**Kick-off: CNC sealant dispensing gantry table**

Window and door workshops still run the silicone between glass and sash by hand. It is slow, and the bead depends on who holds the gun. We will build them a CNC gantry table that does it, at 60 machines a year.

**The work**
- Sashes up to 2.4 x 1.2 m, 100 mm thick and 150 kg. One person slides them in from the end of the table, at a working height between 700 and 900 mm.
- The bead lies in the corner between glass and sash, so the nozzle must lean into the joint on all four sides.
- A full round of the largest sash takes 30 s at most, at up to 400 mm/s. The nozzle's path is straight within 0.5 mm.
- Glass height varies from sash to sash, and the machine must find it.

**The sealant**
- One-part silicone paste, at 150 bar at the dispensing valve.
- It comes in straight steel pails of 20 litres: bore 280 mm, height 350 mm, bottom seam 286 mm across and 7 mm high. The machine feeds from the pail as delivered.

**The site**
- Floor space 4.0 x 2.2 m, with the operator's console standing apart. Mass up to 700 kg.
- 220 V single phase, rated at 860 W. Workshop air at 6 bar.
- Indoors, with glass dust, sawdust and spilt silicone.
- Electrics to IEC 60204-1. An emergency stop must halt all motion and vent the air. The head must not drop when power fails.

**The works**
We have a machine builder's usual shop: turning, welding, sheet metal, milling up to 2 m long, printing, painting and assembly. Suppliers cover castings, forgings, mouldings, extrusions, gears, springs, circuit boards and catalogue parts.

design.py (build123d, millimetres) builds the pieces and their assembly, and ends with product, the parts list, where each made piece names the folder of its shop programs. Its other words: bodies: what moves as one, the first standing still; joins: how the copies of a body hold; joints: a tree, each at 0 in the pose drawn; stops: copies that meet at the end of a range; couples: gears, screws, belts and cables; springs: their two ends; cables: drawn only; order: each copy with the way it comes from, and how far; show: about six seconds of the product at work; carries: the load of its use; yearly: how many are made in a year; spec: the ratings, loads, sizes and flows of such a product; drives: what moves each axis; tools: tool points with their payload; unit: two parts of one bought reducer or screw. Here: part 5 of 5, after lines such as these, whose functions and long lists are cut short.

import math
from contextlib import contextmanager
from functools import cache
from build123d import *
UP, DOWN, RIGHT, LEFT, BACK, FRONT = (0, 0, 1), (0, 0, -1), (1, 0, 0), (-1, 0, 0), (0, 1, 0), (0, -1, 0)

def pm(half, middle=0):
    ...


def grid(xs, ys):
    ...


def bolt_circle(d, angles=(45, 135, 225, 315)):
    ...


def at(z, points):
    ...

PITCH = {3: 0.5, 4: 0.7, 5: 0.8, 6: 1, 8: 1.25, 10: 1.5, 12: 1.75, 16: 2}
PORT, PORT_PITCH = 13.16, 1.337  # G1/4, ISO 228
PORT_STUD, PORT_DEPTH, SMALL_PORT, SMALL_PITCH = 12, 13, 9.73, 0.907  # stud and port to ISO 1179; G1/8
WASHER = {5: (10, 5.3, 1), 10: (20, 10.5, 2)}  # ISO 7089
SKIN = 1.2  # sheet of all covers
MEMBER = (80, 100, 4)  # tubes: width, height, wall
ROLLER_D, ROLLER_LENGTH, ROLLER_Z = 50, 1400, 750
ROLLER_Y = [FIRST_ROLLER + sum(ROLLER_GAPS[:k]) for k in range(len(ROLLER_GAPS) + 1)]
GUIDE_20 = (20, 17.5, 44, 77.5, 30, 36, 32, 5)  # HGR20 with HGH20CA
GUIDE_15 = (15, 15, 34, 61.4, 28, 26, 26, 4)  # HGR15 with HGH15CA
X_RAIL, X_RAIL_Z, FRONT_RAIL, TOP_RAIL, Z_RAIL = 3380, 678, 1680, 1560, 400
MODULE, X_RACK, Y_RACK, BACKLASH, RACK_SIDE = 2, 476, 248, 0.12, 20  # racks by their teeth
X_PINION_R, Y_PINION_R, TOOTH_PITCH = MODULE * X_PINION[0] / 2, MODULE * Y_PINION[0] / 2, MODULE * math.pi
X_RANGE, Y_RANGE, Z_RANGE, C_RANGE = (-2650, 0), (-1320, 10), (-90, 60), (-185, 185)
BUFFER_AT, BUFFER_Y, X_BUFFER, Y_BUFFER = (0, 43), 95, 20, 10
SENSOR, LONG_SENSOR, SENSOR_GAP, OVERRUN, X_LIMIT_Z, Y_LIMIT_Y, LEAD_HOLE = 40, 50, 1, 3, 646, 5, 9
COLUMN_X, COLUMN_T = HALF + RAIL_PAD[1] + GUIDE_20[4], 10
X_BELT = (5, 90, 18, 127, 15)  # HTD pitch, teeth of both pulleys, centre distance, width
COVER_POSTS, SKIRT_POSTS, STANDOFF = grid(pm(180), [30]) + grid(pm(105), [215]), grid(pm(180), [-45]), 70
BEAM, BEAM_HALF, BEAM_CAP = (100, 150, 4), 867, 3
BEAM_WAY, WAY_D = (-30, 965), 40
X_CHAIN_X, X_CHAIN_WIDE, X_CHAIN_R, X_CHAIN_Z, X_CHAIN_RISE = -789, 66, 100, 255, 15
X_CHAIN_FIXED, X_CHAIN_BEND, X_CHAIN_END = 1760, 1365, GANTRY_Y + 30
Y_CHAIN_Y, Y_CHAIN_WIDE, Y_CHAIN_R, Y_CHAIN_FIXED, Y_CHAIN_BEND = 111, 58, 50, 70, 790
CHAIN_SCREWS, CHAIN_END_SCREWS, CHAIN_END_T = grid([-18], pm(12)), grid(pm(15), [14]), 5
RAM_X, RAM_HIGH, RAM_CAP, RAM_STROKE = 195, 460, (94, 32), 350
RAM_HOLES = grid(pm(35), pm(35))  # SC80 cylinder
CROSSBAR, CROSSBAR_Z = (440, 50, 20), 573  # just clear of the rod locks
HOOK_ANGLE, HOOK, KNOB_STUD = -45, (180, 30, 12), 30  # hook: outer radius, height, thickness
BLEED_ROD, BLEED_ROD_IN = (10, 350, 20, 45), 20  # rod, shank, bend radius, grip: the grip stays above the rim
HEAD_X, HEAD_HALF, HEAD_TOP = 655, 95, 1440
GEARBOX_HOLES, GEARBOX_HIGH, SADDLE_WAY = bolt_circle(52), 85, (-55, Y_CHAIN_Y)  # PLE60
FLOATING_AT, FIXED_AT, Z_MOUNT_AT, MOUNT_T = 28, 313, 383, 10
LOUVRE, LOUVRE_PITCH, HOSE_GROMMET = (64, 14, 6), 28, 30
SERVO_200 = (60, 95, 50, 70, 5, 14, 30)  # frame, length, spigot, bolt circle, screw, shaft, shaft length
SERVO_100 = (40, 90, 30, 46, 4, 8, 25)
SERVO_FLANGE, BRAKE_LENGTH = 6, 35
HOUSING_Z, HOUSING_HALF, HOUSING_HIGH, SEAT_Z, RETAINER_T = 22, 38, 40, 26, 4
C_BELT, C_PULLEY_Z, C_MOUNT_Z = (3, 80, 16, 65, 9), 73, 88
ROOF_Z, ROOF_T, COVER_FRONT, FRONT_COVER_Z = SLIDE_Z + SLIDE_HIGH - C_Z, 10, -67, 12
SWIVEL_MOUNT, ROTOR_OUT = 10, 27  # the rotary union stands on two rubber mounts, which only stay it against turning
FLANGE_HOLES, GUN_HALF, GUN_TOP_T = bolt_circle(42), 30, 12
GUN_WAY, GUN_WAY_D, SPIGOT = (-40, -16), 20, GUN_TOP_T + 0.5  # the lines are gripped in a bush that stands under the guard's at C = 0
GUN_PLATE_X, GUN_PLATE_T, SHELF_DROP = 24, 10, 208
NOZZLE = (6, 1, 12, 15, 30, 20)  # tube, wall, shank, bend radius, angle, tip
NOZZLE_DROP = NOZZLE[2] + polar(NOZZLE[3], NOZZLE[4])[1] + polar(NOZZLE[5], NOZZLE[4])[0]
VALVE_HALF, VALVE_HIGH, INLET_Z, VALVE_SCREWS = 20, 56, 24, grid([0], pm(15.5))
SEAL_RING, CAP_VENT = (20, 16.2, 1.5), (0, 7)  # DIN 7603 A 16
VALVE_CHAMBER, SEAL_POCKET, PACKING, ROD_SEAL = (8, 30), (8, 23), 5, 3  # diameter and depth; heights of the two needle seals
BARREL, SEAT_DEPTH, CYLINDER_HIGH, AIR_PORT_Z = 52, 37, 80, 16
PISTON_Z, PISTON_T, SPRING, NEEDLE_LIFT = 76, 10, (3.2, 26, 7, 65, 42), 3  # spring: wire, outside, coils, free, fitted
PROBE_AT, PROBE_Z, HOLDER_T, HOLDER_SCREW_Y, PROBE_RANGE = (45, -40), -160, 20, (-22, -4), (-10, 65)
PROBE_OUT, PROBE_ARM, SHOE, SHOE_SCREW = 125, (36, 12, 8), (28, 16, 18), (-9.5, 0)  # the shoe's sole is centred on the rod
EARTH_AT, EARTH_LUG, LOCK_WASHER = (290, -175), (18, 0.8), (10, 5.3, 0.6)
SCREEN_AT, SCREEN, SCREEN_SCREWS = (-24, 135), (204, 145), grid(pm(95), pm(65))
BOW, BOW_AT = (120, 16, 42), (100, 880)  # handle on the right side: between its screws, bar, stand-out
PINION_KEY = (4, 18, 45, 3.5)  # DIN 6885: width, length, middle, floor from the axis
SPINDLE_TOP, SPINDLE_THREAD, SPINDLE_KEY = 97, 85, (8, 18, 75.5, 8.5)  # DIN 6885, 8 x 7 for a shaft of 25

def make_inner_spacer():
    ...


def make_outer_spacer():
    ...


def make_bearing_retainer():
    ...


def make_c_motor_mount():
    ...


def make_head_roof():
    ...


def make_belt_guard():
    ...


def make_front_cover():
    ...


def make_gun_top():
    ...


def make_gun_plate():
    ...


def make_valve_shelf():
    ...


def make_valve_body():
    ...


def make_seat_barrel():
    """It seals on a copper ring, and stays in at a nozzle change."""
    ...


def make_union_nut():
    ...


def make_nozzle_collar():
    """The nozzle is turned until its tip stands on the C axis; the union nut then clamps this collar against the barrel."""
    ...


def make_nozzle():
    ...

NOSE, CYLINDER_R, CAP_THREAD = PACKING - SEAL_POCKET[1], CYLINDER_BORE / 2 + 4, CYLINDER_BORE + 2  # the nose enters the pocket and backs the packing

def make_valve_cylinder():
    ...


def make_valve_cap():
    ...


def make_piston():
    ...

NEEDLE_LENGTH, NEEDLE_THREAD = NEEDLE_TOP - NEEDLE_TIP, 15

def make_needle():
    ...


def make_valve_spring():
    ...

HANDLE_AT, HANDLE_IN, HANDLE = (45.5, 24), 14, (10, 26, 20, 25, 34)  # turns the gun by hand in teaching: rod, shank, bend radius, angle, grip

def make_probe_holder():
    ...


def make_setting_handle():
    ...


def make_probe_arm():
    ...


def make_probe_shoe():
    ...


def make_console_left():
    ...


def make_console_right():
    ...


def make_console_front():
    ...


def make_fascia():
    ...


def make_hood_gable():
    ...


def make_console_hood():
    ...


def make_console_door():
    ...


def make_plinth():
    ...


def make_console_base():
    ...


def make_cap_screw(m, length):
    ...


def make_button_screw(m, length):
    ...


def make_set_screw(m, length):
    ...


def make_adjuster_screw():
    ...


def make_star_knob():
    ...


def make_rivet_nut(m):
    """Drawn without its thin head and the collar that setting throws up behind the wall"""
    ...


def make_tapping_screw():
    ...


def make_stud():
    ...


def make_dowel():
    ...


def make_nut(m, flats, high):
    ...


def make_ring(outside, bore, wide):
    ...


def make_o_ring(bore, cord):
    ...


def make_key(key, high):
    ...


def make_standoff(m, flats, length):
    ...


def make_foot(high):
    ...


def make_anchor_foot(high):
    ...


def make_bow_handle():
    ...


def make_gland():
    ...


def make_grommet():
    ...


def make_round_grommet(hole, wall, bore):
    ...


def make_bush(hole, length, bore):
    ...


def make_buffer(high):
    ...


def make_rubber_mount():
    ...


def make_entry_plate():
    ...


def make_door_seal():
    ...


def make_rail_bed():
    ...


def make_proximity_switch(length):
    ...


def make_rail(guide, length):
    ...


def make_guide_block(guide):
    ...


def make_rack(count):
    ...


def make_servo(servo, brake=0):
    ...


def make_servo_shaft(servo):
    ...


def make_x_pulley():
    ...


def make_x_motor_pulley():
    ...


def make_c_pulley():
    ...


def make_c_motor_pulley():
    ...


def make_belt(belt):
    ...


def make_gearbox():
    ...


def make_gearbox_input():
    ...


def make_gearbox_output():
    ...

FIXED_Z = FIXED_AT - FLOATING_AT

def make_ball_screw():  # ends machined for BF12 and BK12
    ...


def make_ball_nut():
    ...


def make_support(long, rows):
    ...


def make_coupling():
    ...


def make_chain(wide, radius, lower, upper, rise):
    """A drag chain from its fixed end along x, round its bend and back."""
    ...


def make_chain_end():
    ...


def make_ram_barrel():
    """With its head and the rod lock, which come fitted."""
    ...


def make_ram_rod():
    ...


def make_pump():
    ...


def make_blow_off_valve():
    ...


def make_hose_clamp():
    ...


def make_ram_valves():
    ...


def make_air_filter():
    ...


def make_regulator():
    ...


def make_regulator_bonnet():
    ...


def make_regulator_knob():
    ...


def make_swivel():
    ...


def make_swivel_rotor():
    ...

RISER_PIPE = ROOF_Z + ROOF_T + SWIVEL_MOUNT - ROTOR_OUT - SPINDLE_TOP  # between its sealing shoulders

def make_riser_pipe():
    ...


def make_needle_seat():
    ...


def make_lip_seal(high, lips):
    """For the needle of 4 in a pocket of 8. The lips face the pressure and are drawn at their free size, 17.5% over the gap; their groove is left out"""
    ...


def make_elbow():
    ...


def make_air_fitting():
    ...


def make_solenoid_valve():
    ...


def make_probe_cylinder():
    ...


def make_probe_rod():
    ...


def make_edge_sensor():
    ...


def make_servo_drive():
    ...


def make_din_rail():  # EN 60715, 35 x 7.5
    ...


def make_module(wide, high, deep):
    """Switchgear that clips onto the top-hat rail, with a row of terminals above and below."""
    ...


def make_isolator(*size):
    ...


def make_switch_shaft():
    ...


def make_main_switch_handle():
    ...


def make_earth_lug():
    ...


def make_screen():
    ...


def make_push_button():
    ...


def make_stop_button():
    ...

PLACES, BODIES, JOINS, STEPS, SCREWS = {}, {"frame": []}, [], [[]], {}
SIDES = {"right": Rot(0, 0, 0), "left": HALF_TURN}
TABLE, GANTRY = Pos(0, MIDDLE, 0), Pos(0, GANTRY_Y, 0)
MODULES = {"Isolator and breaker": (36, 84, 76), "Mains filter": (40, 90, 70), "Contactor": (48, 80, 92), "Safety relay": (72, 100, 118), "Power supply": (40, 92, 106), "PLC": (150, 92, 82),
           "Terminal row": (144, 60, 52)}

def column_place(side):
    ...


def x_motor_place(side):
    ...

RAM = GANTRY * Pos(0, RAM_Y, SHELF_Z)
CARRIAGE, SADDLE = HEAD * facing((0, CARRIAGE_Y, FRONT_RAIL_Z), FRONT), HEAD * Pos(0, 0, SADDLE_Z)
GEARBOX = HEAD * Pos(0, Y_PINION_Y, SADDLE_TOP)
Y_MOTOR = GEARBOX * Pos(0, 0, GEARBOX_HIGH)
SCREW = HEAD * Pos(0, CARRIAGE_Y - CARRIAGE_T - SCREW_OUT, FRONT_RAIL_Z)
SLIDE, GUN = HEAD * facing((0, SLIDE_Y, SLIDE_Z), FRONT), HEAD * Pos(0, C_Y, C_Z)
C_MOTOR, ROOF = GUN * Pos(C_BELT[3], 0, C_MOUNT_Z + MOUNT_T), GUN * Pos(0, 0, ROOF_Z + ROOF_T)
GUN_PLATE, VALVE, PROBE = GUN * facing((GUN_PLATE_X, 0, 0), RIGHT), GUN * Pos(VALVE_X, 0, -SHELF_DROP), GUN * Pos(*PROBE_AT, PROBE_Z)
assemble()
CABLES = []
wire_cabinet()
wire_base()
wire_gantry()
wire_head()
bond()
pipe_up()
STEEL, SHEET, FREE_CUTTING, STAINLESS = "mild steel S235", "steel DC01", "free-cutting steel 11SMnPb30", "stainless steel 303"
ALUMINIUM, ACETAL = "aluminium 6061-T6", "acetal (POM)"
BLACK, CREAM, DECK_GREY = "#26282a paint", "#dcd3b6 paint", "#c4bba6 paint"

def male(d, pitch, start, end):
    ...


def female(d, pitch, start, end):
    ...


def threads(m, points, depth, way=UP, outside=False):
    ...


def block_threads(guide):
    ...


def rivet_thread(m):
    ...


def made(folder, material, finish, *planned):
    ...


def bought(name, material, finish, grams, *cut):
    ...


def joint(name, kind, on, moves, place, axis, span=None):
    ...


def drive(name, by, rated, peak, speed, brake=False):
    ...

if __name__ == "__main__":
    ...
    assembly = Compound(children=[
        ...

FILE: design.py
        *[place * make_inner_spacer() for place in PLACES["Inner spacer"]],  # Inner spacer
        *[place * make_outer_spacer() for place in PLACES["Outer spacer"]],  # Outer spacer
        *[place * make_bearing_retainer() for place in PLACES["Bearing retainer"]],  # Bearing retainer
        *[place * make_c_motor_mount() for place in PLACES["C motor mount"]],  # C motor mount
        *[place * make_head_roof() for place in PLACES["Head roof"]],  # Head roof
        *[place * make_front_cover() for place in PLACES["Front cover"]],  # Front cover
        *[place * make_belt_guard() for place in PLACES["Belt guard"]],  # Belt guard
        *[place * make_gun_top() for place in PLACES["Gun top"]],  # Gun top
        *[place * make_gun_plate() for place in PLACES["Gun plate"]],  # Gun plate
        *[place * make_valve_shelf() for place in PLACES["Valve shelf"]],  # Valve shelf
        *[place * make_valve_body() for place in PLACES["Valve body"]],  # Valve body
        *[place * make_seat_barrel() for place in PLACES["Seat barrel"]],  # Seat barrel
        *[place * make_union_nut() for place in PLACES["Union nut"]],  # Union nut
        *[place * make_nozzle_collar() for place in PLACES["Nozzle collar"]],  # Nozzle collar
        *[place * make_nozzle() for place in PLACES["Nozzle"]],  # Nozzle
        *[place * make_valve_cylinder() for place in PLACES["Valve cylinder"]],  # Valve cylinder
        *[place * make_valve_cap() for place in PLACES["Valve cap"]],  # Valve cap
        *[place * make_piston() for place in PLACES["Piston"]],  # Piston
        *[place * make_needle() for place in PLACES["Needle"]],  # Needle
        *[place * make_valve_spring() for place in PLACES["Valve spring"]],  # Valve spring
        *[place * make_probe_holder() for place in PLACES["Probe holder"]],  # Probe holder
        *[place * make_setting_handle() for place in PLACES["Setting handle"]],  # Setting handle
        *[place * make_probe_arm() for place in PLACES["Probe arm"]],  # Probe arm
        *[place * make_probe_shoe() for place in PLACES["Probe shoe"]],  # Probe shoe
        *[place * make_console_left() for place in PLACES["Console left"]],  # Console left
        *[place * make_console_right() for place in PLACES["Console right"]],  # Console right
        *[place * make_console_front() for place in PLACES["Console front"]],  # Console front
        *[place * make_fascia() for place in PLACES["Fascia"]],  # Fascia
        *[place * make_hood_gable() for place in PLACES["Hood gable"]],  # Hood gable
        *[place * make_console_hood() for place in PLACES["Console hood"]],  # Console hood
        *[place * make_console_door() for place in PLACES["Console door"]],  # Console door
        *[place * make_plinth() for place in PLACES["Plinth"]],  # Plinth
        *[place * make_console_base() for place in PLACES["Console base"]],  # Console base
        *[place * make_rail(GUIDE_20, X_RAIL) for place in PLACES["X rail"]],  # X rail
        *[place * make_rail_bed() for place in PLACES["Rail bed"]],  # Rail bed
        *[place * make_guide_block(GUIDE_20) for place in PLACES["X block"]],  # X block
        *[place * make_rail(GUIDE_20, FRONT_RAIL) for place in PLACES["Front rail"]],  # Front rail
        *[place * make_guide_block(GUIDE_20) for place in PLACES["Front block"]],  # Front block
        *[place * make_rail(GUIDE_20, TOP_RAIL) for place in PLACES["Top rail"]],  # Top rail
        *[place * make_guide_block(GUIDE_20) for place in PLACES["Top block"]],  # Top block
        *[place * make_rail(GUIDE_15, Z_RAIL) for place in PLACES["Z rail"]],  # Z rail
        *[place * make_guide_block(GUIDE_15) for place in PLACES["Z block"]],  # Z block
        *[place * make_rack(X_RACK) for place in PLACES["X rack"]],  # X rack
        *[place * make_rack(Y_RACK) for place in PLACES["Y rack"]],  # Y rack
        *[place * make_servo(SERVO_200) for place in PLACES["X servo"]],  # X servo
        *[place * make_servo_shaft(SERVO_200) for place in PLACES["X servo shaft"]],  # X servo shaft
        *[place * make_servo(SERVO_200) for place in PLACES["Y servo"]],  # Y servo
        *[place * make_servo_shaft(SERVO_200) for place in PLACES["Y servo shaft"]],  # Y servo shaft
        *[place * make_servo(SERVO_100, BRAKE_LENGTH) for place in PLACES["Z servo"]],  # Z servo
        *[place * make_servo_shaft(SERVO_100) for place in PLACES["Z servo shaft"]],  # Z servo shaft
        *[place * make_servo(SERVO_100) for place in PLACES["C servo"]],  # C servo
        *[place * make_servo_shaft(SERVO_100) for place in PLACES["C servo shaft"]],  # C servo shaft
        *[place * make_x_pulley() for place in PLACES["X pulley"]],  # X pulley
        *[place * make_x_motor_pulley() for place in PLACES["X motor pulley"]],  # X motor pulley
        *[place * make_belt(X_BELT) for place in PLACES["X belt"]],  # X belt
        *[place * make_c_pulley() for place in PLACES["C pulley"]],  # C pulley
        *[place * make_c_motor_pulley() for place in PLACES["C motor pulley"]],  # C motor pulley
        *[place * make_belt(C_BELT) for place in PLACES["C belt"]],  # C belt
        *[place * make_gearbox() for place in PLACES["Gearbox"]],  # Gearbox
        *[place * make_gearbox_input() for place in PLACES["Gearbox input"]],  # Gearbox input
        *[place * make_gearbox_output() for place in PLACES["Gearbox output"]],  # Gearbox output
        *[place * make_ball_screw() for place in PLACES["Ball screw"]],  # Ball screw
        *[place * make_ball_nut() for place in PLACES["Ball nut"]],  # Ball nut
        *[place * make_support(25, (6, 19)) for place in PLACES["Fixed support"]],  # Fixed support
        *[place * make_ring(20, 12, 26) for place in PLACES["Fixed race"]],  # Fixed race
        *[place * make_support(20, (10,)) for place in PLACES["Floating support"]],  # Floating support
        *[place * make_ring(20, 10, 12) for place in PLACES["Floating race"]],  # Floating race
        *[place * make_coupling() for place in PLACES["Coupling"]],  # Coupling
        *[place * make_ring(40, 25, 10.5) for place in PLACES["Spindle lock nut"]],  # Spindle lock nut
        *[place * make_key(PINION_KEY, 4) for place in PLACES["Pinion key"]],  # Pinion key
        *[place * make_key(SPINDLE_KEY, 7) for place in PLACES["Spindle key"]],  # Spindle key
        *[place * make_chain(X_CHAIN_WIDE, X_CHAIN_R, X_CHAIN_FIXED - X_CHAIN_BEND, X_CHAIN_END - X_CHAIN_BEND, X_CHAIN_RISE) for place in PLACES["X cable chain"]],  # X cable chain
        *[place * make_chain(Y_CHAIN_WIDE, Y_CHAIN_R, Y_CHAIN_BEND - Y_CHAIN_FIXED, Y_CHAIN_BEND - HEAD_X, 0) for place in PLACES["Y cable chain"]],  # Y cable chain
        *[place * make_chain_end() for place in PLACES["Chain end"]],  # Chain end
        *[place * make_grommet() for place in PLACES["Grommet"]],  # Grommet
        *[place * make_round_grommet(HOSE_GROMMET, SKIN, 26) for place in PLACES["Hose grommet"]],  # Hose grommet
        *[place * make_round_grommet(LEAD_HOLE, MEMBER[2], 3.2) for place in PLACES["Lead grommet"]],  # Lead grommet
        *[place * make_entry_plate() for place in PLACES["Entry plate"]],  # Entry plate
        *[place * make_door_seal() for place in PLACES["Door seal"]],  # Door seal
        *[place * make_round_grommet(WAY_D, BEAM[2], 34) for place in PLACES["Beam grommet"]],  # Beam grommet
        *[place * make_round_grommet(WAY_D, SKIN, 35) for place in PLACES["Skirt grommet"]],  # Skirt grommet
        *[place * make_round_grommet(WAY_D, SKIN, 0) for place in PLACES["Skirt plug"]],  # Skirt plug
        *[place * make_bush(WAY_D, COLUMN_T + BEAM[2], 34) for place in PLACES["Column bush"]],  # Column bush
        *[place * make_bush(GUN_WAY_D, GUN_TOP_T, 15.5) for place in PLACES["Gun bush"]],  # Gun bush
        *[place * make_bush(HOSE_GROMMET, ROOF_T, 24) for place in PLACES["Conduit bush"]],  # Conduit bush
        *[place * make_bush(LEAD_HOLE, ROOF_T, 6) for place in PLACES["Roof bush"]],  # Roof bush
        *[place * make_buffer(X_BUFFER) for place in PLACES["Buffer"]],  # Buffer
        *[place * make_buffer(Y_BUFFER) for place in PLACES["Y buffer"]],  # Y buffer
        *[place * make_rubber_mount() for place in PLACES["Rubber mount"]],  # Rubber mount
        *[place * make_star_knob() for place in PLACES["Star knob"]],  # Star knob
        *[place * make_rivet_nut(4) for place in PLACES["Rivet nut M4"]],  # Rivet nut M4
        *[place * make_rivet_nut(5) for place in PLACES["Rivet nut M5"]],  # Rivet nut M5
        *[place * make_rivet_nut(6) for place in PLACES["Rivet nut M6"]],  # Rivet nut M6
        *[place * make_foot(58) for place in PLACES["Levelling foot"]],  # Levelling foot
        *[place * make_anchor_foot(83) for place in PLACES["Console foot"]],  # Console foot
        *[place * make_bow_handle() for place in PLACES["Bow handle"]],  # Bow handle
        *[place * make_standoff(4, 8, STANDOFF) for place in PLACES["Cover standoff"]],  # Cover standoff
        *[place * make_standoff(3, 5.5, 10) for place in PLACES["Board standoff"]],  # Board standoff
        *[place * make_nut(16, 19, 3) for place in PLACES["Gland nut"]],  # Gland nut
        *[place * make_ram_barrel() for place in PLACES["Ram barrel"]],  # Ram barrel
        *[place * make_ram_rod() for place in PLACES["Ram rod"]],  # Ram rod
        *[place * make_pump() for place in PLACES["Pump"]],  # Pump
        *[place * make_blow_off_valve() for place in PLACES["Blow-off valve"]],  # Blow-off valve
        *[place * make_hose_clamp() for place in PLACES["Hose clamp"]],  # Hose clamp
        *[place * make_ram_valves() for place in PLACES["Ram valves"]],  # Ram valves
        *[place * make_air_filter() for place in PLACES["Air filter"]],  # Air filter
        *[place * make_regulator() for place in PLACES["Regulator"]],  # Regulator
        *[place * make_regulator_bonnet() for place in PLACES["Regulator bonnet"]],  # Regulator bonnet
        *[place * make_regulator_knob() for place in PLACES["Regulator knob"]],  # Regulator knob
        *[place * make_swivel() for place in PLACES["Swivel"]],  # Swivel
        *[place * make_swivel_rotor() for place in PLACES["Swivel rotor"]],  # Swivel rotor
        *[place * make_riser_pipe() for place in PLACES["Riser pipe"]],  # Riser pipe
        *[place * make_elbow() for place in PLACES["Elbow"]],  # Elbow
        *[place * make_air_fitting() for place in PLACES["Air fitting"]],  # Air fitting
        *[place * make_ring(*SEAL_RING) for place in PLACES["Sealing ring"]],  # Sealing ring
        *[place * make_lip_seal(PACKING, 1) for place in PLACES["Needle packing"]],  # Needle packing
        *[place * make_lip_seal(ROD_SEAL, ROD_SEAL - 1) for place in PLACES["Needle air seal"]],  # Needle air seal
        *[place * make_needle_seat() for place in PLACES["Needle seat"]],  # Needle seat
        *[place * make_solenoid_valve() for place in PLACES["Solenoid valve"]],  # Solenoid valve
        *[place * make_probe_cylinder() for place in PLACES["Probe cylinder"]],  # Probe cylinder
        *[place * make_probe_rod() for place in PLACES["Probe rod"]],  # Probe rod
        *[place * make_edge_sensor() for place in PLACES["Edge sensor"]],  # Edge sensor
        *[place * make_proximity_switch(SENSOR) for place in PLACES["Proximity switch"]],  # Proximity switch
        *[place * make_proximity_switch(LONG_SENSOR) for place in PLACES["Limit switch"]],  # Limit switch
        *[place * make_din_rail() for place in PLACES["Top-hat rail"]],  # Top-hat rail
        *[place * make_servo_drive() for place in PLACES["Servo drive"]],  # Servo drive
        *[place * make_isolator(*MODULES["Isolator and breaker"]) for place in PLACES["Isolator and breaker"]],  # Isolator and breaker
        *[place * make_switch_shaft() for place in PLACES["Switch shaft"]],  # Switch shaft
        *[place * make_main_switch_handle() for place in PLACES["Main switch handle"]],  # Main switch handle
        *[place * make_nut(22, 28, 6) for place in PLACES["Handle ring nut"]],  # Handle ring nut
        *[place * make_module(*MODULES["Mains filter"]) for place in PLACES["Mains filter"]],  # Mains filter
        *[place * make_module(*MODULES["Contactor"]) for place in PLACES["Contactor"]],  # Contactor
        *[place * make_module(*MODULES["Safety relay"]) for place in PLACES["Safety relay"]],  # Safety relay
        *[place * make_module(*MODULES["Power supply"]) for place in PLACES["Power supply"]],  # Power supply
        *[place * make_module(*MODULES["PLC"]) for place in PLACES["PLC"]],  # PLC
        *[place * make_module(*MODULES["Terminal row"]) for place in PLACES["Terminal row"]],  # Terminal row
        *[place * make_button_screw(5, 12) for place in PLACES["Earth stud"]],  # Earth stud
        *[place * make_ring(*LOCK_WASHER) for place in PLACES["Lock washer"]],  # Lock washer
        *[place * make_ring(*WASHER[5]) for place in PLACES["Washer M5"]],  # Washer M5
        *[place * make_ring(*WASHER[10]) for place in PLACES["Washer M10"]],  # Washer M10
        *[place * make_earth_lug() for place in PLACES["Earth lug"]],  # Earth lug
        *[place * make_nut(5, 8, 4.7) for place in PLACES["Earth nut"]],  # Earth nut
        *[place * make_screen() for place in PLACES["Touch screen"]],  # Touch screen
        *[place * make_push_button() for place in PLACES["Push button"]],  # Push button
        *[place * make_stop_button() for place in PLACES["Stop button"]],  # Stop button
        *[place * make_ring(32, 18.5, 10) for place in PLACES["Bearing 6201 outer"]],  # Bearing 6201 outer
        *[place * make_ring(18.4, 12, 10) for place in PLACES["Bearing 6201 inner"]],  # Bearing 6201 inner
        *[place * make_ring(47, 32.1, 12) for place in PLACES["Bearing 6005 outer"]],  # Bearing 6005 outer
        *[place * make_ring(32, 25, 12) for place in PLACES["Bearing 6005 inner"]],  # Bearing 6005 inner
        *[place * make_o_ring(259, 12) for place in PLACES["Wiper ring"]],  # Wiper ring
        *[place * make_o_ring(28.5, 2) for place in PLACES["Piston seal"]],  # Piston seal
        *[place * make_gland() for place in PLACES["Cable gland"]],  # Cable gland
        *[place * make_dowel() for place in PLACES["Dowel"]],  # Dowel
        *[place * make_stud() for place in PLACES["Stud"]],  # Stud
        *[place * make_nut(12, 18, 10.8) for place in PLACES["Foot nut"]],  # Foot nut
        *[place * make_nut(20, 30, 10) for place in PLACES["Rod nut"]],  # Rod nut
        *[place * make_adjuster_screw() for place in PLACES["Adjuster screw"]],  # Adjuster screw
        *[place * make_nut(6, 10, 5.2) for place in PLACES["Adjuster nut"]],  # Adjuster nut
        *[place * make_nut(10, 16, 5) for place in PLACES["Handle nut"]],  # Handle nut
        *[place * make_nut(4, 7, 2) for place in PLACES["Thin nut M4"]],  # Thin nut M4
        *[place * make_nut(8, 13, 4) for place in PLACES["Switch nut"]],  # Switch nut
        *[place * make_nut(12, 18, 6) for place in PLACES["Screw lock nut"]],  # Screw lock nut
        *[place * make_tapping_screw() for place in PLACES["Tapping screw"]],  # Tapping screw
        *[place * make_button_screw(4, 8) for place in PLACES["Button screw M4x8"]],  # Button screw M4x8
        *[place * make_button_screw(4, 10) for place in PLACES["Button screw M4x10"]],  # Button screw M4x10
        *[place * make_button_screw(4, 12) for place in PLACES["Button screw M4x12"]],  # Button screw M4x12
        *[place * make_button_screw(5, 8) for place in PLACES["Button screw M5x8"]],  # Button screw M5x8
        *[place * make_button_screw(5, 10) for place in PLACES["Button screw M5x10"]],  # Button screw M5x10
        *[place * make_button_screw(5, 12) for place in PLACES["Button screw M5x12"]],  # Button screw M5x12
        *[place * make_button_screw(5, 16) for place in PLACES["Button screw M5x16"]],  # Button screw M5x16
        *[place * make_button_screw(5, 20) for place in PLACES["Button screw M5x20"]],  # Button screw M5x20
        *[place * make_button_screw(5, 25) for place in PLACES["Button screw M5x25"]],  # Button screw M5x25
        *[place * make_button_screw(6, 12) for place in PLACES["Button screw M6x12"]],  # Button screw M6x12
        *[place * make_cap_screw(3, 6) for place in PLACES["Cap screw M3x6"]],  # Cap screw M3x6
        *[place * make_cap_screw(3, 16) for place in PLACES["Cap screw M3x16"]],  # Cap screw M3x16
        *[place * make_cap_screw(3, 35) for place in PLACES["Cap screw M3x35"]],  # Cap screw M3x35
        *[place * make_cap_screw(4, 8) for place in PLACES["Cap screw M4x8"]],  # Cap screw M4x8
        *[place * make_cap_screw(4, 12) for place in PLACES["Cap screw M4x12"]],  # Cap screw M4x12
        *[place * make_cap_screw(4, 14) for place in PLACES["Cap screw M4x14"]],  # Cap screw M4x14
        *[place * make_cap_screw(4, 16) for place in PLACES["Cap screw M4x16"]],  # Cap screw M4x16
        *[place * make_cap_screw(4, 20) for place in PLACES["Cap screw M4x20"]],  # Cap screw M4x20
        *[place * make_cap_screw(4, 25) for place in PLACES["Cap screw M4x25"]],  # Cap screw M4x25
        *[place * make_cap_screw(4, 30) for place in PLACES["Cap screw M4x30"]],  # Cap screw M4x30
        *[place * make_cap_screw(5, 14) for place in PLACES["Cap screw M5x14"]],  # Cap screw M5x14
        *[place * make_cap_screw(5, 16) for place in PLACES["Cap screw M5x16"]],  # Cap screw M5x16
        *[place * make_cap_screw(5, 18) for place in PLACES["Cap screw M5x18"]],  # Cap screw M5x18
        *[place * make_cap_screw(5, 20) for place in PLACES["Cap screw M5x20"]],  # Cap screw M5x20
        *[place * make_cap_screw(5, 25) for place in PLACES["Cap screw M5x25"]],  # Cap screw M5x25
        *[place * make_cap_screw(5, 30) for place in PLACES["Cap screw M5x30"]],  # Cap screw M5x30
        *[place * make_cap_screw(6, 10) for place in PLACES["Cap screw M6x10"]],  # Cap screw M6x10
        *[place * make_cap_screw(6, 12) for place in PLACES["Cap screw M6x12"]],  # Cap screw M6x12
        *[place * make_cap_screw(6, 16) for place in PLACES["Cap screw M6x16"]],  # Cap screw M6x16
        *[place * make_cap_screw(6, 20) for place in PLACES["Cap screw M6x20"]],  # Cap screw M6x20
        *[place * make_cap_screw(6, 25) for place in PLACES["Cap screw M6x25"]],  # Cap screw M6x25

        *[place * make_cap_screw(6, 45) for place in PLACES["Cap screw M6x45"]],  # Cap screw M6x45
        *[place * make_cap_screw(6, 65) for place in PLACES["Cap screw M6x65"]],  # Cap screw M6x65
        *[place * make_cap_screw(8, 16) for place in PLACES["Cap screw M8x16"]],  # Cap screw M8x16
        *[place * make_cap_screw(8, 25) for place in PLACES["Cap screw M8x25"]],  # Cap screw M8x25
        *[place * make_cap_screw(10, 20) for place in PLACES["Cap screw M10x20"]],  # Cap screw M10x20
        *[place * make_cap_screw(10, 25) for place in PLACES["Cap screw M10x25"]],  # Cap screw M10x25
        *[place * make_cap_screw(10, 35) for place in PLACES["Cap screw M10x35"]],  # Cap screw M10x35
        *[place * make_set_screw(3, 5) for place in PLACES["Set screw M3x5"]],  # Set screw M3x5
        *[place * make_set_screw(4, 8) for place in PLACES["Set screw M4x8"]],  # Set screw M4x8
        *[place * make_set_screw(5, 6) for place in PLACES["Set screw M5x6"]],  # Set screw M5x6
    ])

product = {
    "name": "CNC sealant dispensing gantry table",
    "yearly": 60,
    "pieces": {
        "Right member": made("right_member", STEEL, BLACK),
        "Left member": made("left_member", STEEL, BLACK),
        "End member": made("end_member", STEEL, BLACK),
        "Far end member": made("far_end_member", STEEL, BLACK),
        "Leg": made("leg", STEEL, BLACK),
        "Stub leg": made("stub_leg", STEEL, BLACK),
        "Post": made("post", STEEL, BLACK),
        "Right tie": made("right_tie", STEEL, BLACK),
        "Left tie": made("left_tie", STEEL, BLACK),
        "End tie": made("end_tie", STEEL, BLACK),
        "Cross tie": made("cross_tie", STEEL, BLACK),
        "Deck bearer": made("deck_bearer", STEEL, BLACK),
        "Cross member": made("cross_member", STEEL, BLACK),
        "Foot plate": made("foot_plate", STEEL, BLACK),
        "Foot gusset": made("foot_gusset", STEEL, BLACK),
        "X rail pad": made("x_rail_pad", STEEL, BLACK),
        "X rack pad": made("x_rack_pad", STEEL, BLACK),
        "Panel lug": made("panel_lug", STEEL, BLACK),
        "Side panel": made("side_panel", SHEET, CREAM),
        "Cable panel": made("cable_panel", SHEET, CREAM),
        "End panel": made("end_panel", SHEET, CREAM),
        "Switch panel": made("switch_panel", SHEET, CREAM),
        "Panel angle": made("panel_angle", SHEET, CREAM),
        "Deck sheet": made("deck_sheet", SHEET, DECK_GREY),
        "Front deck sheet": made("front_deck_sheet", SHEET, DECK_GREY),
        "Switch plate": made("switch_plate", SHEET, DECK_GREY),
        "Cabinet trough": made("cabinet_trough", SHEET, DECK_GREY),
        "Cabinet roof": made("cabinet_roof", SHEET, DECK_GREY),
        "Buffer bracket": made("buffer_bracket", STEEL, "#8d8c82 paint"),
        "X chain tray": made("x_chain_tray", SHEET, BLACK),
        "Y chain tray": made("y_chain_tray", SHEET, CREAM),
        "Roller tube": made("roller_tube", STEEL, "zinc steel"),
        "Roller sleeve": made("roller_sleeve", "rubber NBR", "#b95f4c rubber"),
        "Bearing cup": made("bearing_cup", ALUMINIUM, "aluminium"),
        "Axle spacer": made("axle_spacer", FREE_CUTTING, "zinc steel"),
        "Roller axle": made("roller_axle", STEEL, "zinc steel"),
        "Roller bracket": made("roller_bracket", SHEET, CREAM),
        "Stop bracket": made("stop_bracket", STEEL, CREAM),
        "Work stop": made("work_stop", ACETAL, "#f0ead6 plastic"),
        "Stop bar": made("stop_bar", STEEL, "zinc steel"),
        "Side stop": made("side_stop", STEEL, CREAM),
        "Column plate": made("column_plate", STEEL, CREAM),
        "Column cap": made("column_cap", STEEL, CREAM),
        "Column rib": made("column_rib", STEEL, CREAM),
        "Pinion shaft": made("pinion_shaft", "steel C45", "blackened steel"),
        "Bearing cartridge": made("bearing_cartridge", ALUMINIUM, "aluminium"),
        "Pinion spacer": made("pinion_spacer", FREE_CUTTING, "blackened steel"),
        "End washer": made("end_washer", FREE_CUTTING, "zinc steel"),
        "Motor post": made("motor_post", ALUMINIUM, "aluminium"),
        "X motor plate": made("x_motor_plate", ALUMINIUM, "aluminium"),
        "Column cover": made("column_cover", SHEET, CREAM),
        "Column skirt": made("column_skirt", SHEET, CREAM),
        "Motor box": made("motor_box", SHEET, CREAM),
        "Tow bracket": made("tow_bracket", SHEET, BLACK),
        "Beam": made("beam", STEEL, CREAM),
        "Beam cap": made("beam_cap", STEEL, CREAM),
        "Beam foot": made("beam_foot", STEEL, CREAM),
        "Front rail pad": made("front_rail_pad", STEEL, CREAM),
        "Top rail pad": made("top_rail_pad", STEEL, CREAM),
        "Y rack pad": made("y_rack_pad", STEEL, CREAM),
        "Ram shelf": made("ram_shelf", STEEL, CREAM),
        "Shelf rib": made("shelf_rib", STEEL, CREAM),
        "Clamp pad": made("clamp_pad", STEEL, CREAM),
        "Pail clamp": made("pail_clamp", STEEL, "zinc steel"),
        "Crossbar": made("crossbar", STEEL, "zinc steel"),
        "Push rod": made("push_rod", STEEL, "zinc steel"),
        "Follower": made("follower", ALUMINIUM, "aluminium"),
        "Pail hook": made("pail_hook", STEEL, CREAM),
        "Bleed rod": made("bleed_rod", "stainless steel 304", "stainless steel", male(BLEED_ROD[0], PITCH[BLEED_ROD[0]], 0, BLEED_ROD_IN + 5)),
        "Carriage plate": made("carriage_plate", ALUMINIUM, "aluminium"),
        "Saddle": made("saddle", ALUMINIUM, "aluminium"),
        "Nip guard": made("nip_guard", ACETAL, "black plastic"),
        "Carriage rib": made("carriage_rib", ALUMINIUM, "aluminium"),
        "Y pinion": made("y_pinion", "steel C45", "blackened steel"),
        "Z motor mount": made("z_motor_mount", ALUMINIUM, "aluminium"),
        "Right cheek": made("right_cheek", SHEET, CREAM),
        "Left cheek": made("left_cheek", SHEET, CREAM),
        "Rear hood": made("rear_hood", SHEET, CREAM),
        "Junction board": made("junction_board", "FR4", "green plastic"),
        "Slide plate": made("slide_plate", ALUMINIUM, "aluminium"),
        "Riser": made("riser", ALUMINIUM, "aluminium"),
        "Nut block": made("nut_block", ALUMINIUM, "aluminium"),
        "Spindle housing": made("spindle_housing", ALUMINIUM, "aluminium"),
        "Spindle": made("spindle", STAINLESS, "stainless steel", male(25, 1.5, SPINDLE_THREAD, SPINDLE_TOP), female(PORT, PORT_PITCH, -SPIGOT, PORT_DEPTH - SPIGOT), female(PORT, PORT_PITCH, SPINDLE_TOP, SPINDLE_TOP - PORT_DEPTH)),
        "Inner spacer": made("inner_spacer", FREE_CUTTING, "blackened steel"),
        "Outer spacer": made("outer_spacer", FREE_CUTTING, "blackened steel"),
        "Bearing retainer": made("bearing_retainer", ALUMINIUM, "aluminium"),
        "C motor mount": made("c_motor_mount", ALUMINIUM, "aluminium"),
        "Head roof": made("head_roof", ALUMINIUM, BLACK),
        "Front cover": made("front_cover", SHEET, CREAM),
        "Belt guard": made("belt_guard", SHEET, CREAM),
        "Gun top": made("gun_top", ALUMINIUM, "aluminium"),
        "Gun plate": made("gun_plate", ALUMINIUM, "aluminium"),
        "Valve shelf": made("valve_shelf", ALUMINIUM, "aluminium"),
        "Valve body": made("valve_body", STAINLESS, "stainless steel", female(16, 1.5, 0, 12), female(16, 1.5, VALVE_HIGH, VALVE_HIGH - 12)),
        "Seat barrel": made("seat_barrel", STAINLESS, "stainless steel", male(16, 1.5, 3, 10), male(12, 1, -BARREL, 8 - BARREL)),
        "Union nut": made("union_nut", STAINLESS, "stainless steel", female(12, 1, 7, -1)),
        "Nozzle collar": made("nozzle_collar", "stainless steel 304", "stainless steel"),
        "Nozzle": made("nozzle", "stainless steel 304", "stainless steel"),
        "Valve cylinder": made("valve_cylinder", "brass C360", "brass", male(16, 1.5, -3, -11), female(CAP_THREAD, 1.5, CYLINDER_HIGH, CYLINDER_HIGH - 10)),
        "Valve cap": made("valve_cap", ALUMINIUM, "aluminium", male(CAP_THREAD, 1.5, -2, -8), female(6, 1, -8, 6)),
        "Piston": made("piston", ALUMINIUM, "aluminium", female(4, 0.7, 0, PISTON_T)),
        "Needle": made("needle", "stainless steel 420", "stainless steel", male(4, 0.7, NEEDLE_LENGTH - NEEDLE_THREAD, NEEDLE_LENGTH)),
        "Valve spring": made("valve_spring", "spring steel", "blackened steel"),
        "Probe holder": made("probe_holder", ALUMINIUM, "aluminium", *threads(HANDLE[0], at(HOLDER_T / 2, [HANDLE_AT]), HANDLE_IN + 2.5, FRONT)),
        "Setting handle": made("setting_handle", "stainless steel 304", "stainless steel", *threads(HANDLE[0], [(0, 0, 0)], 2 * HANDLE[0], BACK, True)),
        "Probe arm": made("probe_arm", ALUMINIUM, BLACK, female(4, 0.7, 0, PROBE_ARM[2])),
        "Probe shoe": made("probe_shoe", ACETAL, "white plastic"),
        "Console left": made("console_left", SHEET, CREAM),
        "Console right": made("console_right", SHEET, CREAM),
        "Console front": made("console_front", SHEET, CREAM),
        "Fascia": made("fascia", SHEET, CREAM),
        "Hood gable": made("hood_gable", SHEET, CREAM),
        "Console hood": made("console_hood", SHEET, CREAM),
        "Console door": made("console_door", SHEET, CREAM),
        "Plinth": made("plinth", SHEET, CREAM),
        "Console base": made("console_base", STEEL, BLACK),
        "X rail": bought("linear guide HGR20 x 3380 with HGH20CA blocks", "steel", "blackened steel", 7470),
        "X block": bought("linear guide HGR20 x 3380 with HGH20CA blocks", "steel", "steel", 300, *block_threads(GUIDE_20)),
        "Rail bed": bought("steel-filled epoxy casting resin, poured as bedding", "epoxy resin", "#4a4d50 plastic", 400),
        "Front rail": bought("linear guide HGR20 x 1680 with HGH20CA blocks", "steel", "blackened steel", 3710),
        "Front block": bought("linear guide HGR20 x 1680 with HGH20CA blocks", "steel", "steel", 300, *block_threads(GUIDE_20)),
        "Top rail": bought("linear guide HGR20 x 1560 with HGH20CA blocks", "steel", "blackened steel", 3450),
        "Top block": bought("linear guide HGR20 x 1560 with HGH20CA blocks", "steel", "steel", 300, *block_threads(GUIDE_20)),
        "Z rail": bought("linear guide HGR15 x 400 with HGH15CA blocks", "steel", "steel", 580),
        "Z block": bought("linear guide HGR15 x 400 with HGH15CA blocks", "steel", "steel", 180, *block_threads(GUIDE_15)),
        "X rack": bought("gear rack module 2, 20 x 20, 476 teeth", "steel C45", "blackened steel", 8160),
        "Y rack": bought("gear rack module 2, 20 x 20, 248 teeth", "steel C45", "blackened steel", 4250),
        "X servo": bought("AC servo motor 220 V 200 W 0.64 N m, rotor 0.29 kg cm2, with multi-turn absolute encoder (X)", "aluminium", "black paint", 850),
        "X servo shaft": bought("AC servo motor 220 V 200 W 0.64 N m, rotor 0.29 kg cm2, with multi-turn absolute encoder (X)", "steel", "steel", 100, female(4, 0.7, -30, -18)),
        "Y servo": bought("AC servo motor 220 V 200 W 0.64 N m with multi-turn absolute encoder (Y)", "aluminium", "black paint", 850),
        "Y servo shaft": bought("AC servo motor 220 V 200 W 0.64 N m with multi-turn absolute encoder (Y)", "steel", "steel", 100),
        "Z servo": bought("AC servo motor 220 V 100 W 0.32 N m with multi-turn absolute encoder and holding brake", "aluminium", "black paint", 680),
        "Z servo shaft": bought("AC servo motor 220 V 100 W 0.32 N m with multi-turn absolute encoder and holding brake", "steel", "steel", 35),
        "C servo": bought("AC servo motor 220 V 100 W 0.32 N m with multi-turn absolute encoder", "aluminium", "black paint", 470),
        "C servo shaft": bought("AC servo motor 220 V 100 W 0.32 N m with multi-turn absolute encoder", "steel", "steel", 35),
        "X pulley": bought("timing pulley HTD 5M-15, 90 teeth, keyed bore 12", "aluminium", "aluminium", 430),
        "X motor pulley": bought("timing pulley HTD 5M-15, 18 teeth, keyed bore 14", "steel", "steel", 70),
        "X belt": bought("timing belt HTD 550-5M-15", "rubber", "black rubber", 30),
        "C pulley": bought("timing pulley HTD 3M-9, 80 teeth, keyed bore 25", "aluminium", "aluminium", 150),
        "C motor pulley": bought("timing pulley HTD 3M-9, 16 teeth, bore 8", "aluminium", "aluminium", 8, *threads(3, [(4, 0, -7)], 4.5, RIGHT)),
        "C belt": bought("timing belt HTD 288-3M-9", "rubber", "black rubber", 7),
        "Gearbox": bought("planetary gearbox PLE60, 10:1", "steel", "aluminium", 780, *threads(5, at(0, GEARBOX_HOLES), 11), *threads(5, at(GEARBOX_HIGH, bolt_circle(SERVO_200[3])), 12, DOWN)),
        "Gearbox input": bought("planetary gearbox PLE60, 10:1", "steel", "steel", 120, *threads(5, [(-7, 0, -16)], 8, LEFT)),
        "Gearbox output": bought("planetary gearbox PLE60, 10:1", "steel", "steel", 95, female(4, 0.7, -33.5, -21.5)),
        "Ball screw": bought("ball screw SFU1605 x 333 with flanged nut", "steel", "steel", 470, male(12, 1, FIXED_Z + 24, FIXED_Z + 37)),
        "Ball nut": bought("ball screw SFU1605 x 333 with flanged nut", "steel", "steel", 200),
        "Fixed support": bought("support bearing unit BK12, paired angular contact bearings", "steel", "blackened steel", 330),
        "Fixed race": bought("support bearing unit BK12, paired angular contact bearings", "steel", "steel", 40),
        "Floating support": bought("support bearing unit BF12", "steel", "blackened steel", 280),
        "Floating race": bought("support bearing unit BF12", "steel", "steel", 20),
        "Coupling": bought("disc coupling 25 x 30, bores 8 and 10", "aluminium", "aluminium", 32, *threads(4, [(12.5, 0, 6), (12.5, 0, 24)], 7.5, LEFT)),
        "Spindle lock nut": bought("self-locking shaft nut GUK M25x1.5", "steel", "zinc steel", 45, female(25, 1.5, 0, 10.5)),
        "Pinion key": bought("parallel key DIN 6885 A 4x4x18", "steel", "steel", 2),
        "Spindle key": bought("parallel key DIN 6885 A 8x7x18", "steel", "steel", 7),
        "X cable chain": bought("cable drag chain 24 x 57, R100", "PA6", "black plastic", 1950),
        "Y cable chain": bought("cable drag chain 24 x 50, R50", "PA6", "black plastic", 750),
        "Chain end": bought("drag chain end bracket, tapped M4", "steel", "black paint", 90, *threads(4, at(0, CHAIN_END_SCREWS), CHAIN_END_T, DOWN)),
        "Grommet": bought("oval cable grommet 78 x 28", "rubber", "black rubber", 6),
        "Hose grommet": bought("cable grommet for a hole of 30", "rubber", "black rubber", 3),
        "Lead grommet": bought("cable grommet for a hole of 9, wall 4", "rubber", "black rubber", 0.7),
        "Entry plate": bought("membrane cable entry plate for a cut-out of 66 x 66, IP65", "rubber", "black rubber", 45),
        "Door seal": bought("self-adhesive EPDM foam tape 8 x 5", "foam", "black rubber", 12),
        "Beam grommet": bought("cable grommet for a hole of 40, wall 4", "rubber", "black rubber", 5),
        "Skirt grommet": bought("cable grommet for a hole of 40, wall 1.2", "rubber", "black rubber", 4),
        "Skirt plug": bought("blind grommet for a hole of 40", "rubber", "black rubber", 8),
        "Column bush": bought("push-in cable bush 40 x 14", "rubber", "black rubber", 7),
        "Gun bush": bought("push-in strain relief bush 20 x 12", "rubber", "black rubber", 2),
        "Conduit bush": bought("push-in cable bush 30 x 10", "rubber", "black rubber", 4),
        "Roof bush": bought("push-in cable bush 9 x 10", "rubber", "black rubber", 0.8),
        "Buffer": bought("rubber buffer 25 x 20 with M6 stud", "rubber", "#6d6a60 rubber", 20, male(6, 1, 0, -8)),
        "Y buffer": bought("rubber buffer 25 x 10 with M6 stud", "rubber", "#6d6a60 rubber", 14, male(6, 1, 0, -8)),
        "Rubber mount": bought("rubber mount 15 x 10 with steel ends, M4 stud and M4 thread", "rubber", "black rubber", 6, male(4, 0.7, 0, -8), female(4, 0.7, SWIVEL_MOUNT, SWIVEL_MOUNT - 5)),
        "Star knob": bought("star knob DIN 6336, 32, with M8 x 30 stud", "steel", "black plastic", 27, male(8, 1.25, 0, -KNOB_STUD)),
        "Rivet nut M4": bought("knurled rivet nut M4, thin head", "steel", "zinc steel", 1, rivet_thread(4)),
        "Rivet nut M5": bought("knurled rivet nut M5, thin head", "steel", "zinc steel", 1.5, rivet_thread(5)),
        "Rivet nut M6": bought("knurled rivet nut M6, thin head", "steel", "zinc steel", 3, rivet_thread(6)),
        "Levelling foot": bought("levelling foot 44, M12 x 50", "steel", "zinc steel", 115, male(12, 1.75, 8, 58)),
        "Console foot": bought("levelling foot 44 with a lug for a floor anchor, M12 x 75", "steel", "zinc steel", 160, male(12, 1.75, 8, 83)),
        "Bow handle": bought("bow handle 120 with M6 bushes", "PA6", "black plastic", 45, *threads(6, at(0, grid(pm(BOW[0] / 2), [0])), 13)),
        "Cover standoff": bought("hexagon standoff M4 x 70, male-female", "steel", "zinc steel", 30, male(4, 0.7, 0, -8), female(4, 0.7, STANDOFF, STANDOFF - 9)),
        "Board standoff": bought("hexagon standoff M3 x 10, male-female", "brass", "brass", 2, male(3, 0.5, 0, -6), female(3, 0.5, 10, 3)),
        "Gland nut": bought("flat lock nut M16x1.5, 19 across flats", "brass", "chrome", 3, female(16, 1.5, 0, 3)),
        "Ram barrel": bought("air cylinder 80 x 350 with spring-applied rod lock", "aluminium", "aluminium", 4450, *threads(10, at(0, RAM_HOLES), 16)),
        "Ram rod": bought("air cylinder 80 x 350 with spring-applied rod lock", "steel", "chrome", 2400, male(20, 1.5, CROSSBAR_Z + 5, CROSSBAR_Z + 40)),
        "Pump": bought("air-driven piston pump for sealant, 30:1, 200 bar", "aluminium", "#4a4d50 paint", 5500),
        "Blow-off valve": bought("check valve G1/8 with push-in fitting for 6 mm tube", "brass", "chrome", 22, male(SMALL_PORT, SMALL_PITCH, 0, -8)),
        "Hose clamp": bought("split hose clamp block for three lines", "PP", "black plastic", 28),
        "Ram valves": bought("air control block: two regulators with gauges, a hand valve that vents both sides in the middle, a shuttle valve for the rod locks, throttles after it in both ram lines, and a blow-off button", "aluminium", "#4a4d50 paint", 700),
        "Air filter": bought("air filter regulator G1/4 with 24 V dump valve", "aluminium", "#4a4d50 paint", 380),
        "Regulator": bought("precision air regulator G1/8 with gauge", "aluminium", "#3a3436 paint", 220),
        "Regulator bonnet": bought("precision air regulator G1/8 with gauge", "aluminium", "#7f95c4 paint", 70),
        "Regulator knob": bought("precision air regulator G1/8 with gauge", "ABS", "#d0604c plastic", 20),
        "Swivel": bought("rotary union G1/4, 350 bar, PTFE seal", "brass", "brass", 480),
        "Swivel rotor": bought("rotary union G1/4, 350 bar, PTFE seal", "stainless steel", "stainless steel", 160, female(PORT, PORT_PITCH, -ROTOR_OUT, PORT_DEPTH - ROTOR_OUT)),
        "Riser pipe": bought("long hexagon nipple G1/4 x 160 with captive face seals, 350 bar", "stainless steel", "stainless steel", 185,
                             male(PORT, PORT_PITCH, 0, -PORT_STUD), male(PORT, PORT_PITCH, RISER_PIPE, RISER_PIPE + PORT_STUD)),
        "Elbow": bought("swivel elbow fitting G1/4 with captive seal, 350 bar", "stainless steel", "stainless steel", 75, male(PORT, PORT_PITCH, 0, PORT_STUD)),
        "Air fitting": bought("push-in fitting M5 for 4 mm tube", "brass", "black plastic", 6, male(5, 0.8, 0, -3.5)),
        "Sealing ring": bought("copper washer DIN 7603 A 16 x 20", "copper", "copper", 1.5),
        "Needle packing": bought("energised polyurethane U-cup seal 4 x 8 x 5 with PTFE back-up ring, for abrasive pastes, 350 bar", "TPU", "#d8762a plastic", 0.3),
        "Needle air seal": bought("press-in pneumatic rod seal 4 x 8 x 3", "rubber NBR", "black rubber", 0.2),
        "Needle seat": bought("lapped tungsten carbide valve seat 6 x 3 x 4", "tungsten carbide", "steel", 1.2),
        "Solenoid valve": bought("solenoid valve 5/2, 24 V 2.5 W", "aluminium", "#a9abab paint", 120),
        "Probe cylinder": bought("air cylinder 10 x 75, non-rotating, with reed switch", "stainless steel", "black paint", 60, male(12, 1.25, 0, -15)),
        "Probe rod": bought("air cylinder 10 x 75, non-rotating, with reed switch", "stainless steel", "chrome", 20, male(4, 0.7, -PROBE_OUT, 15 - PROBE_OUT)),
        "Edge sensor": bought("reflective optical sensor 24 V", "ABS", "#e8d020 plastic", 15, *threads(3, at(0, grid([0], pm(7))), 8, DOWN)),
        "Proximity switch": bought("inductive proximity sensor M8x1 x 40, 24 V, range 2 on all metals", "brass", "chrome", 12, male(8, 1, 0, SENSOR - 4)),
        "Limit switch": bought("inductive proximity sensor M8x1 x 50, 24 V, range 2 on all metals", "brass", "chrome", 15, male(8, 1, 0, LONG_SENSOR - 4)),
        "Top-hat rail": bought("top-hat rail EN 60715, 35 x 7.5 x 640", "steel", "zinc steel", 220),
        "Servo drive": bought("servo amplifier 220 V, pulse input, with dynamic brake and encoder battery", "PC-ABS", "#30343a plastic", 750),
        "Isolator and breaker": bought("main switch and circuit breaker with extension shaft, two-pole, 220 V 10 A, clips on DIN rail", "PA6", "white plastic", 220),
        "Switch shaft": bought("main switch and circuit breaker with extension shaft, two-pole, 220 V 10 A, clips on DIN rail", "steel", "zinc steel", 75),
        "Main switch handle": bought("door-coupling rotary handle, lockable, for a 6 mm shaft", "PA6", "#c0281e plastic", 45, male(22, 1.5, 0, -10)),
        "Handle ring nut": bought("flat lock nut M22x1.5", "PA6", "black plastic", 2, female(22, 1.5, 0, 6)),
        "Mains filter": bought("mains filter 220 V 10 A, clips on DIN rail", "steel", "zinc steel", 300),
        "Contactor": bought("contactor 12 A with mirror contact, coil 24 V, clips on DIN rail", "PA6", "#4a4d50 plastic", 480),
        "Safety relay": bought("two-channel safety relay 24 V with instant and delayed outputs, clips on DIN rail", "PA6", "#e8d020 plastic", 400),
        "Power supply": bought("power supply 220 V to 24 V 60 W, clips on DIN rail", "PC", "#35508c plastic", 330),
        "PLC": bought("PLC 24 V with pulse outputs, clips on DIN rail", "PC-ABS", "#c8c8c4 plastic", 600),
        "Terminal row": bought("terminal blocks with four earth terminals, clip on DIN rail", "PA6", "#8d8c82 plastic", 300),
        "Earth stud": {"bought": "ISO7380 M5x12"},
        "Lock washer": bought("serrated lock washer DIN 6798 A 5.3", "spring steel", "zinc steel", 0.3),
        "Earth lug": bought("crimp ring lug M5 for 2.5 mm2", "copper", "zinc steel", 1.5),
        "Earth nut": {"bought": "ISO4032 M5"},
        "Washer M5": {"bought": "ISO7089 M5"},
        "Washer M10": {"bought": "ISO7089 M10"},
        "Touch screen": bought("touch screen 7 inch, 24 V 7 W", "PC-ABS", "#34363c plastic", 600, *threads(4, at(0, SCREEN_SCREWS), 7.5)),
        "Push button": bought("push button 16 mm, 24 V", "PA6", "black plastic", 12, male(16, 1.5, 0, -14)),
        "Stop button": bought("emergency stop button 16 mm, two break contacts", "PA6", "#c0281e plastic", 20, male(16, 1.5, 0, -14)),
        "Bearing 6201 outer": {"bought": "BEARING 6201"},
        "Bearing 6201 inner": {"bought": "BEARING 6201"},
        "Bearing 6005 outer": {"bought": "BEARING 6005"},
        "Bearing 6005 inner": {"bought": "BEARING 6005"},
        "Wiper ring": {"bought": "ORING 259x12"},
        "Piston seal": {"bought": "ORING 28.5x2"},
        "Cable gland": {"bought": "GLAND M16"},
        "Dowel": {"bought": "ISO2338 8x20"},
        "Stud": {"bought": "ROD M10x30"},
        "Foot nut": {"bought": "ISO4032 M12"},
        "Rod nut": {"bought": "ISO4035 M20x1.5"},
        "Adjuster screw": {"bought": "ISO4017 M6x60"},
        "Adjuster nut": {"bought": "ISO4032 M6"},
        "Handle nut": {"bought": "ISO4035 M10"},
        "Thin nut M4": {"bought": "ISO4035 M4"},
        "Switch nut": {"bought": "ISO4035 M8x1"},
        "Screw lock nut": {"bought": "ISO4035 M12x1"},
        "Tapping screw": {"bought": "TAPPING 4.2x9.5"},
        **SCREWS},
    "bodies": BODIES,
    "joins": JOINS,
    "joints": [
        joint("X", "slide", "frame", "gantry", GANTRY * Pos(0, 0, X_RAIL_Z), BACK, X_RANGE),
        joint("Y", "slide", "gantry", "carriage", CARRIAGE, RIGHT, Y_RANGE),
        joint("Z", "slide", "carriage", "slide", SLIDE, UP, Z_RANGE),
        joint("C", "hinge", "slide", "gun", GUN * Pos(0, 0, SEAT_Z + 18), UP, C_RANGE),
        joint("probe", "slide", "gun", "probe", PROBE, UP, PROBE_RANGE),
        joint("needle", "slide", "gun", "needle", VALVE * Pos(0, 0, PISTON_Z), UP, (0, NEEDLE_LIFT)),
        joint("ram", "slide", "gantry", "ram", RAM, UP, (0, RAM_STROKE)),
        *[joint(f"{side} X pinion", "hinge", "gantry", f"{side} X pinion", column_place(side) * Pos(0, 0, 20), RIGHT) for side in SIDES],
        *[joint(f"{side} X rotor", "hinge", "gantry", f"{side} X rotor", x_motor_place(side), RIGHT) for side in SIDES],
        joint("Y pinion", "hinge", "carriage", "Y pinion", GEARBOX, UP),
        joint("Y rotor", "hinge", "carriage", "Y rotor", Y_MOTOR, UP),
        joint("Z screw", "hinge", "carriage", "Z screw", SCREW * Pos(0, 0, FIXED_AT), UP),
        joint("C rotor", "hinge", "slide", "C rotor", C_MOTOR, UP),
        *[joint(f"roller {k}", "hinge", "frame", f"roller {k}", Pos(0, y, ROLLER_Z), RIGHT) for k, y in enumerate(ROLLER_Y, 1)]],
    "couples": [
        *[{"follows": f"{side} X pinion", "drive": "X", "ratio": math.degrees(1 / X_PINION_R), "between": [f"Pinion shaft-{k}", f"X rack-{k}"]} for k, side in enumerate(SIDES, 1)],
        *[{"follows": f"{side} X rotor", "drive": f"{side} X pinion", "between": [f"X motor pulley-{k}", f"X pulley-{k}"], "belt": f"X belt-{k}"} for k, side in enumerate(SIDES, 1)],
        {"follows": "Y pinion", "drive": "Y", "ratio": -math.degrees(1 / Y_PINION_R), "between": ["Y pinion-1", "Y rack-1"]},
        {"follows": "Y rotor", "drive": "Y pinion", "ratio": 10, "between": ["Gearbox input-1", "Gearbox output-1"], "unit": True},
        {"follows": "Z screw", "drive": "Z", "ratio": -360 / 5, "between": ["Ball screw-1", "Ball nut-1"], "unit": True},
        {"follows": "C rotor", "drive": "C", "between": ["C motor pulley-1", "C pulley-1"], "belt": "C belt-1"}],
    # X: 2 x 0.64 N m x 5 / 12 mm. Y: 0.64 N m x 10 / 20 mm. Z: 0.32 N m on a lead of 5. C: 0.32 N m x 5. All less their losses.
    # With a full pail each X motor sees 20 times its rotor's inertia, where 30 is allowed, and turns 1990 rpm at full speed.
    # Needle and ram are rated at 5 bar and peak at 6; the probe is held to 2.5 bar.
    # The valve's spring shuts with 300 N against 226 N of sealant at the pump's stall, and stands at 335 N when open.
    "drives": [
        drive("X", ["X servo-1", "X servo shaft-1"], 500, 1500, 500),  # both X servos together, geared by the controller
        drive("Y", ["Y servo-1", "Y servo shaft-1"], 290, 870, 500),
        drive("Z", ["Z servo-1", "Z servo shaft-1"], 360, 1080, 150, brake=True),
        drive("C", ["C servo-1", "C servo shaft-1"], 1.5, 4.5, 180),
        drive("probe", ["Probe cylinder-1", "Probe rod-1"], 19, 19.6, 100),
        drive("needle", ["Valve cylinder-1", "Piston-1"], 395, 475, 60),
        drive("ram", ["Ram barrel-1", "Ram rod-1"], 4500, 5400, 30, brake=True)],  # both cylinders together, each with its rod lock
    "tools": [{"on": "Nozzle-1", "at": list((GUN * Pos(0, 0, -SHELF_DROP - BARREL - NOZZLE_DROP)).position), "payload_kg": 2}],
    "stops": [{"joint": "needle", "at": 0, "between": ["Needle-1", "Needle seat-1"]}, {"joint": "needle", "at": NEEDLE_LIFT, "between": ["Needle-1", "Adjuster screw-1"]}],
    "springs": [{"copy": "Valve spring-1", "from": ["needle", list((VALVE * Pos(0, 0, PISTON_Z + PISTON_T)).position)],
                 "to": ["gun", list((VALVE * Pos(0, 0, PISTON_Z + PISTON_T + SPRING[4])).position)]}],
    # 220 V AC, 10 A: mains cord, terminals, main switch and breaker, filter, two contactors in series, five servo amplifiers (1.6 A each, 4.8 A peak, on 0.75 mm2).
    # 24 V DC, 2.5 A, from the power supply behind the filter: PLC, safety relay, contactor coils, screen, Z brake, solenoid valves, sensors.
    # Earth: a lead each to the cabinet, its panel and the frame, and one through the chains to both columns, the beam, the carriage and the slide. The console carries 24 V only.
    # Each servo has its own amplifier, and one hybrid cable for its windings, its earth, its encoder and, on Z, its brake.
    # The encoders are absolute over all turns, so no axis searches for its zero; the far X switch of each column and the C flag only check it.
    # The X limit switches go to the PLC. The Y limit switches, and the head's sensors and valves by way of the junction board, reach it through the chains.
    # The console cable carries the screen's link, the buttons and both channels of the stop button.
    # On a stop the safety relay at once cuts the dump valve, which vents all air, and signals the PLC, which brakes the axes at peak force (X in under 20 mm).
    # After 0.2 s it drops each contactor and the Z brake's supply; without power the amplifiers short their motors' windings.
    "cables": CABLES,
    "order": STEPS[0],
    "show": [
        {"move": {"X": -1400, "Y": -25, "probe": 65, "C": -135}, "seconds": 1.6},
        {"move": {"Z": -50, "probe": 0}, "seconds": 0.4},
        {"move": {"Z": -70, "probe": 65, "needle": NEEDLE_LIFT}, "seconds": 0.3},
        {"move": {"Y": -1000}, "seconds": 1},
        {"move": {"C": -45}, "seconds": 0.3},
        {"move": {"X": -500}, "seconds": 1},
        {"move": {"C": 45}, "seconds": 0.3},
        {"move": {"Y": -25}, "seconds": 1},
        {"move": {"C": 135}, "seconds": 0.3},
        {"move": {"X": -1400}, "seconds": 1},
        {"move": {"Z": 30, "needle": 0}, "seconds": 0.4},
        {"move": {"X": 0, "Y": 0, "Z": 0, "C": 0, "probe": 0}, "seconds": 1.6},
        {"move": {"ram": RAM_STROKE}, "seconds": 0.8},
        {"move": {"ram": 0}, "seconds": 0.8}],
    "carries": [{"on": [f"Roller sleeve-{k}" for k in range(2, 11)], "newtons": 1500}],
    "spec": {"grams": 600000, "volts": 220, "watts": 860,
             "flows": [{"of": "silicone sealant", "bar": 150, "in": list((VALVE * Pos(-VALVE_HALF - 5, 0, INLET_Z)).position), "out": list((VALVE * Pos(0, 0, -BARREL - NOZZLE[2])).position),
                        "open": {"needle": NEEDLE_LIFT}, "shut": {"needle": 0}, "bore": 2.5}]},
}
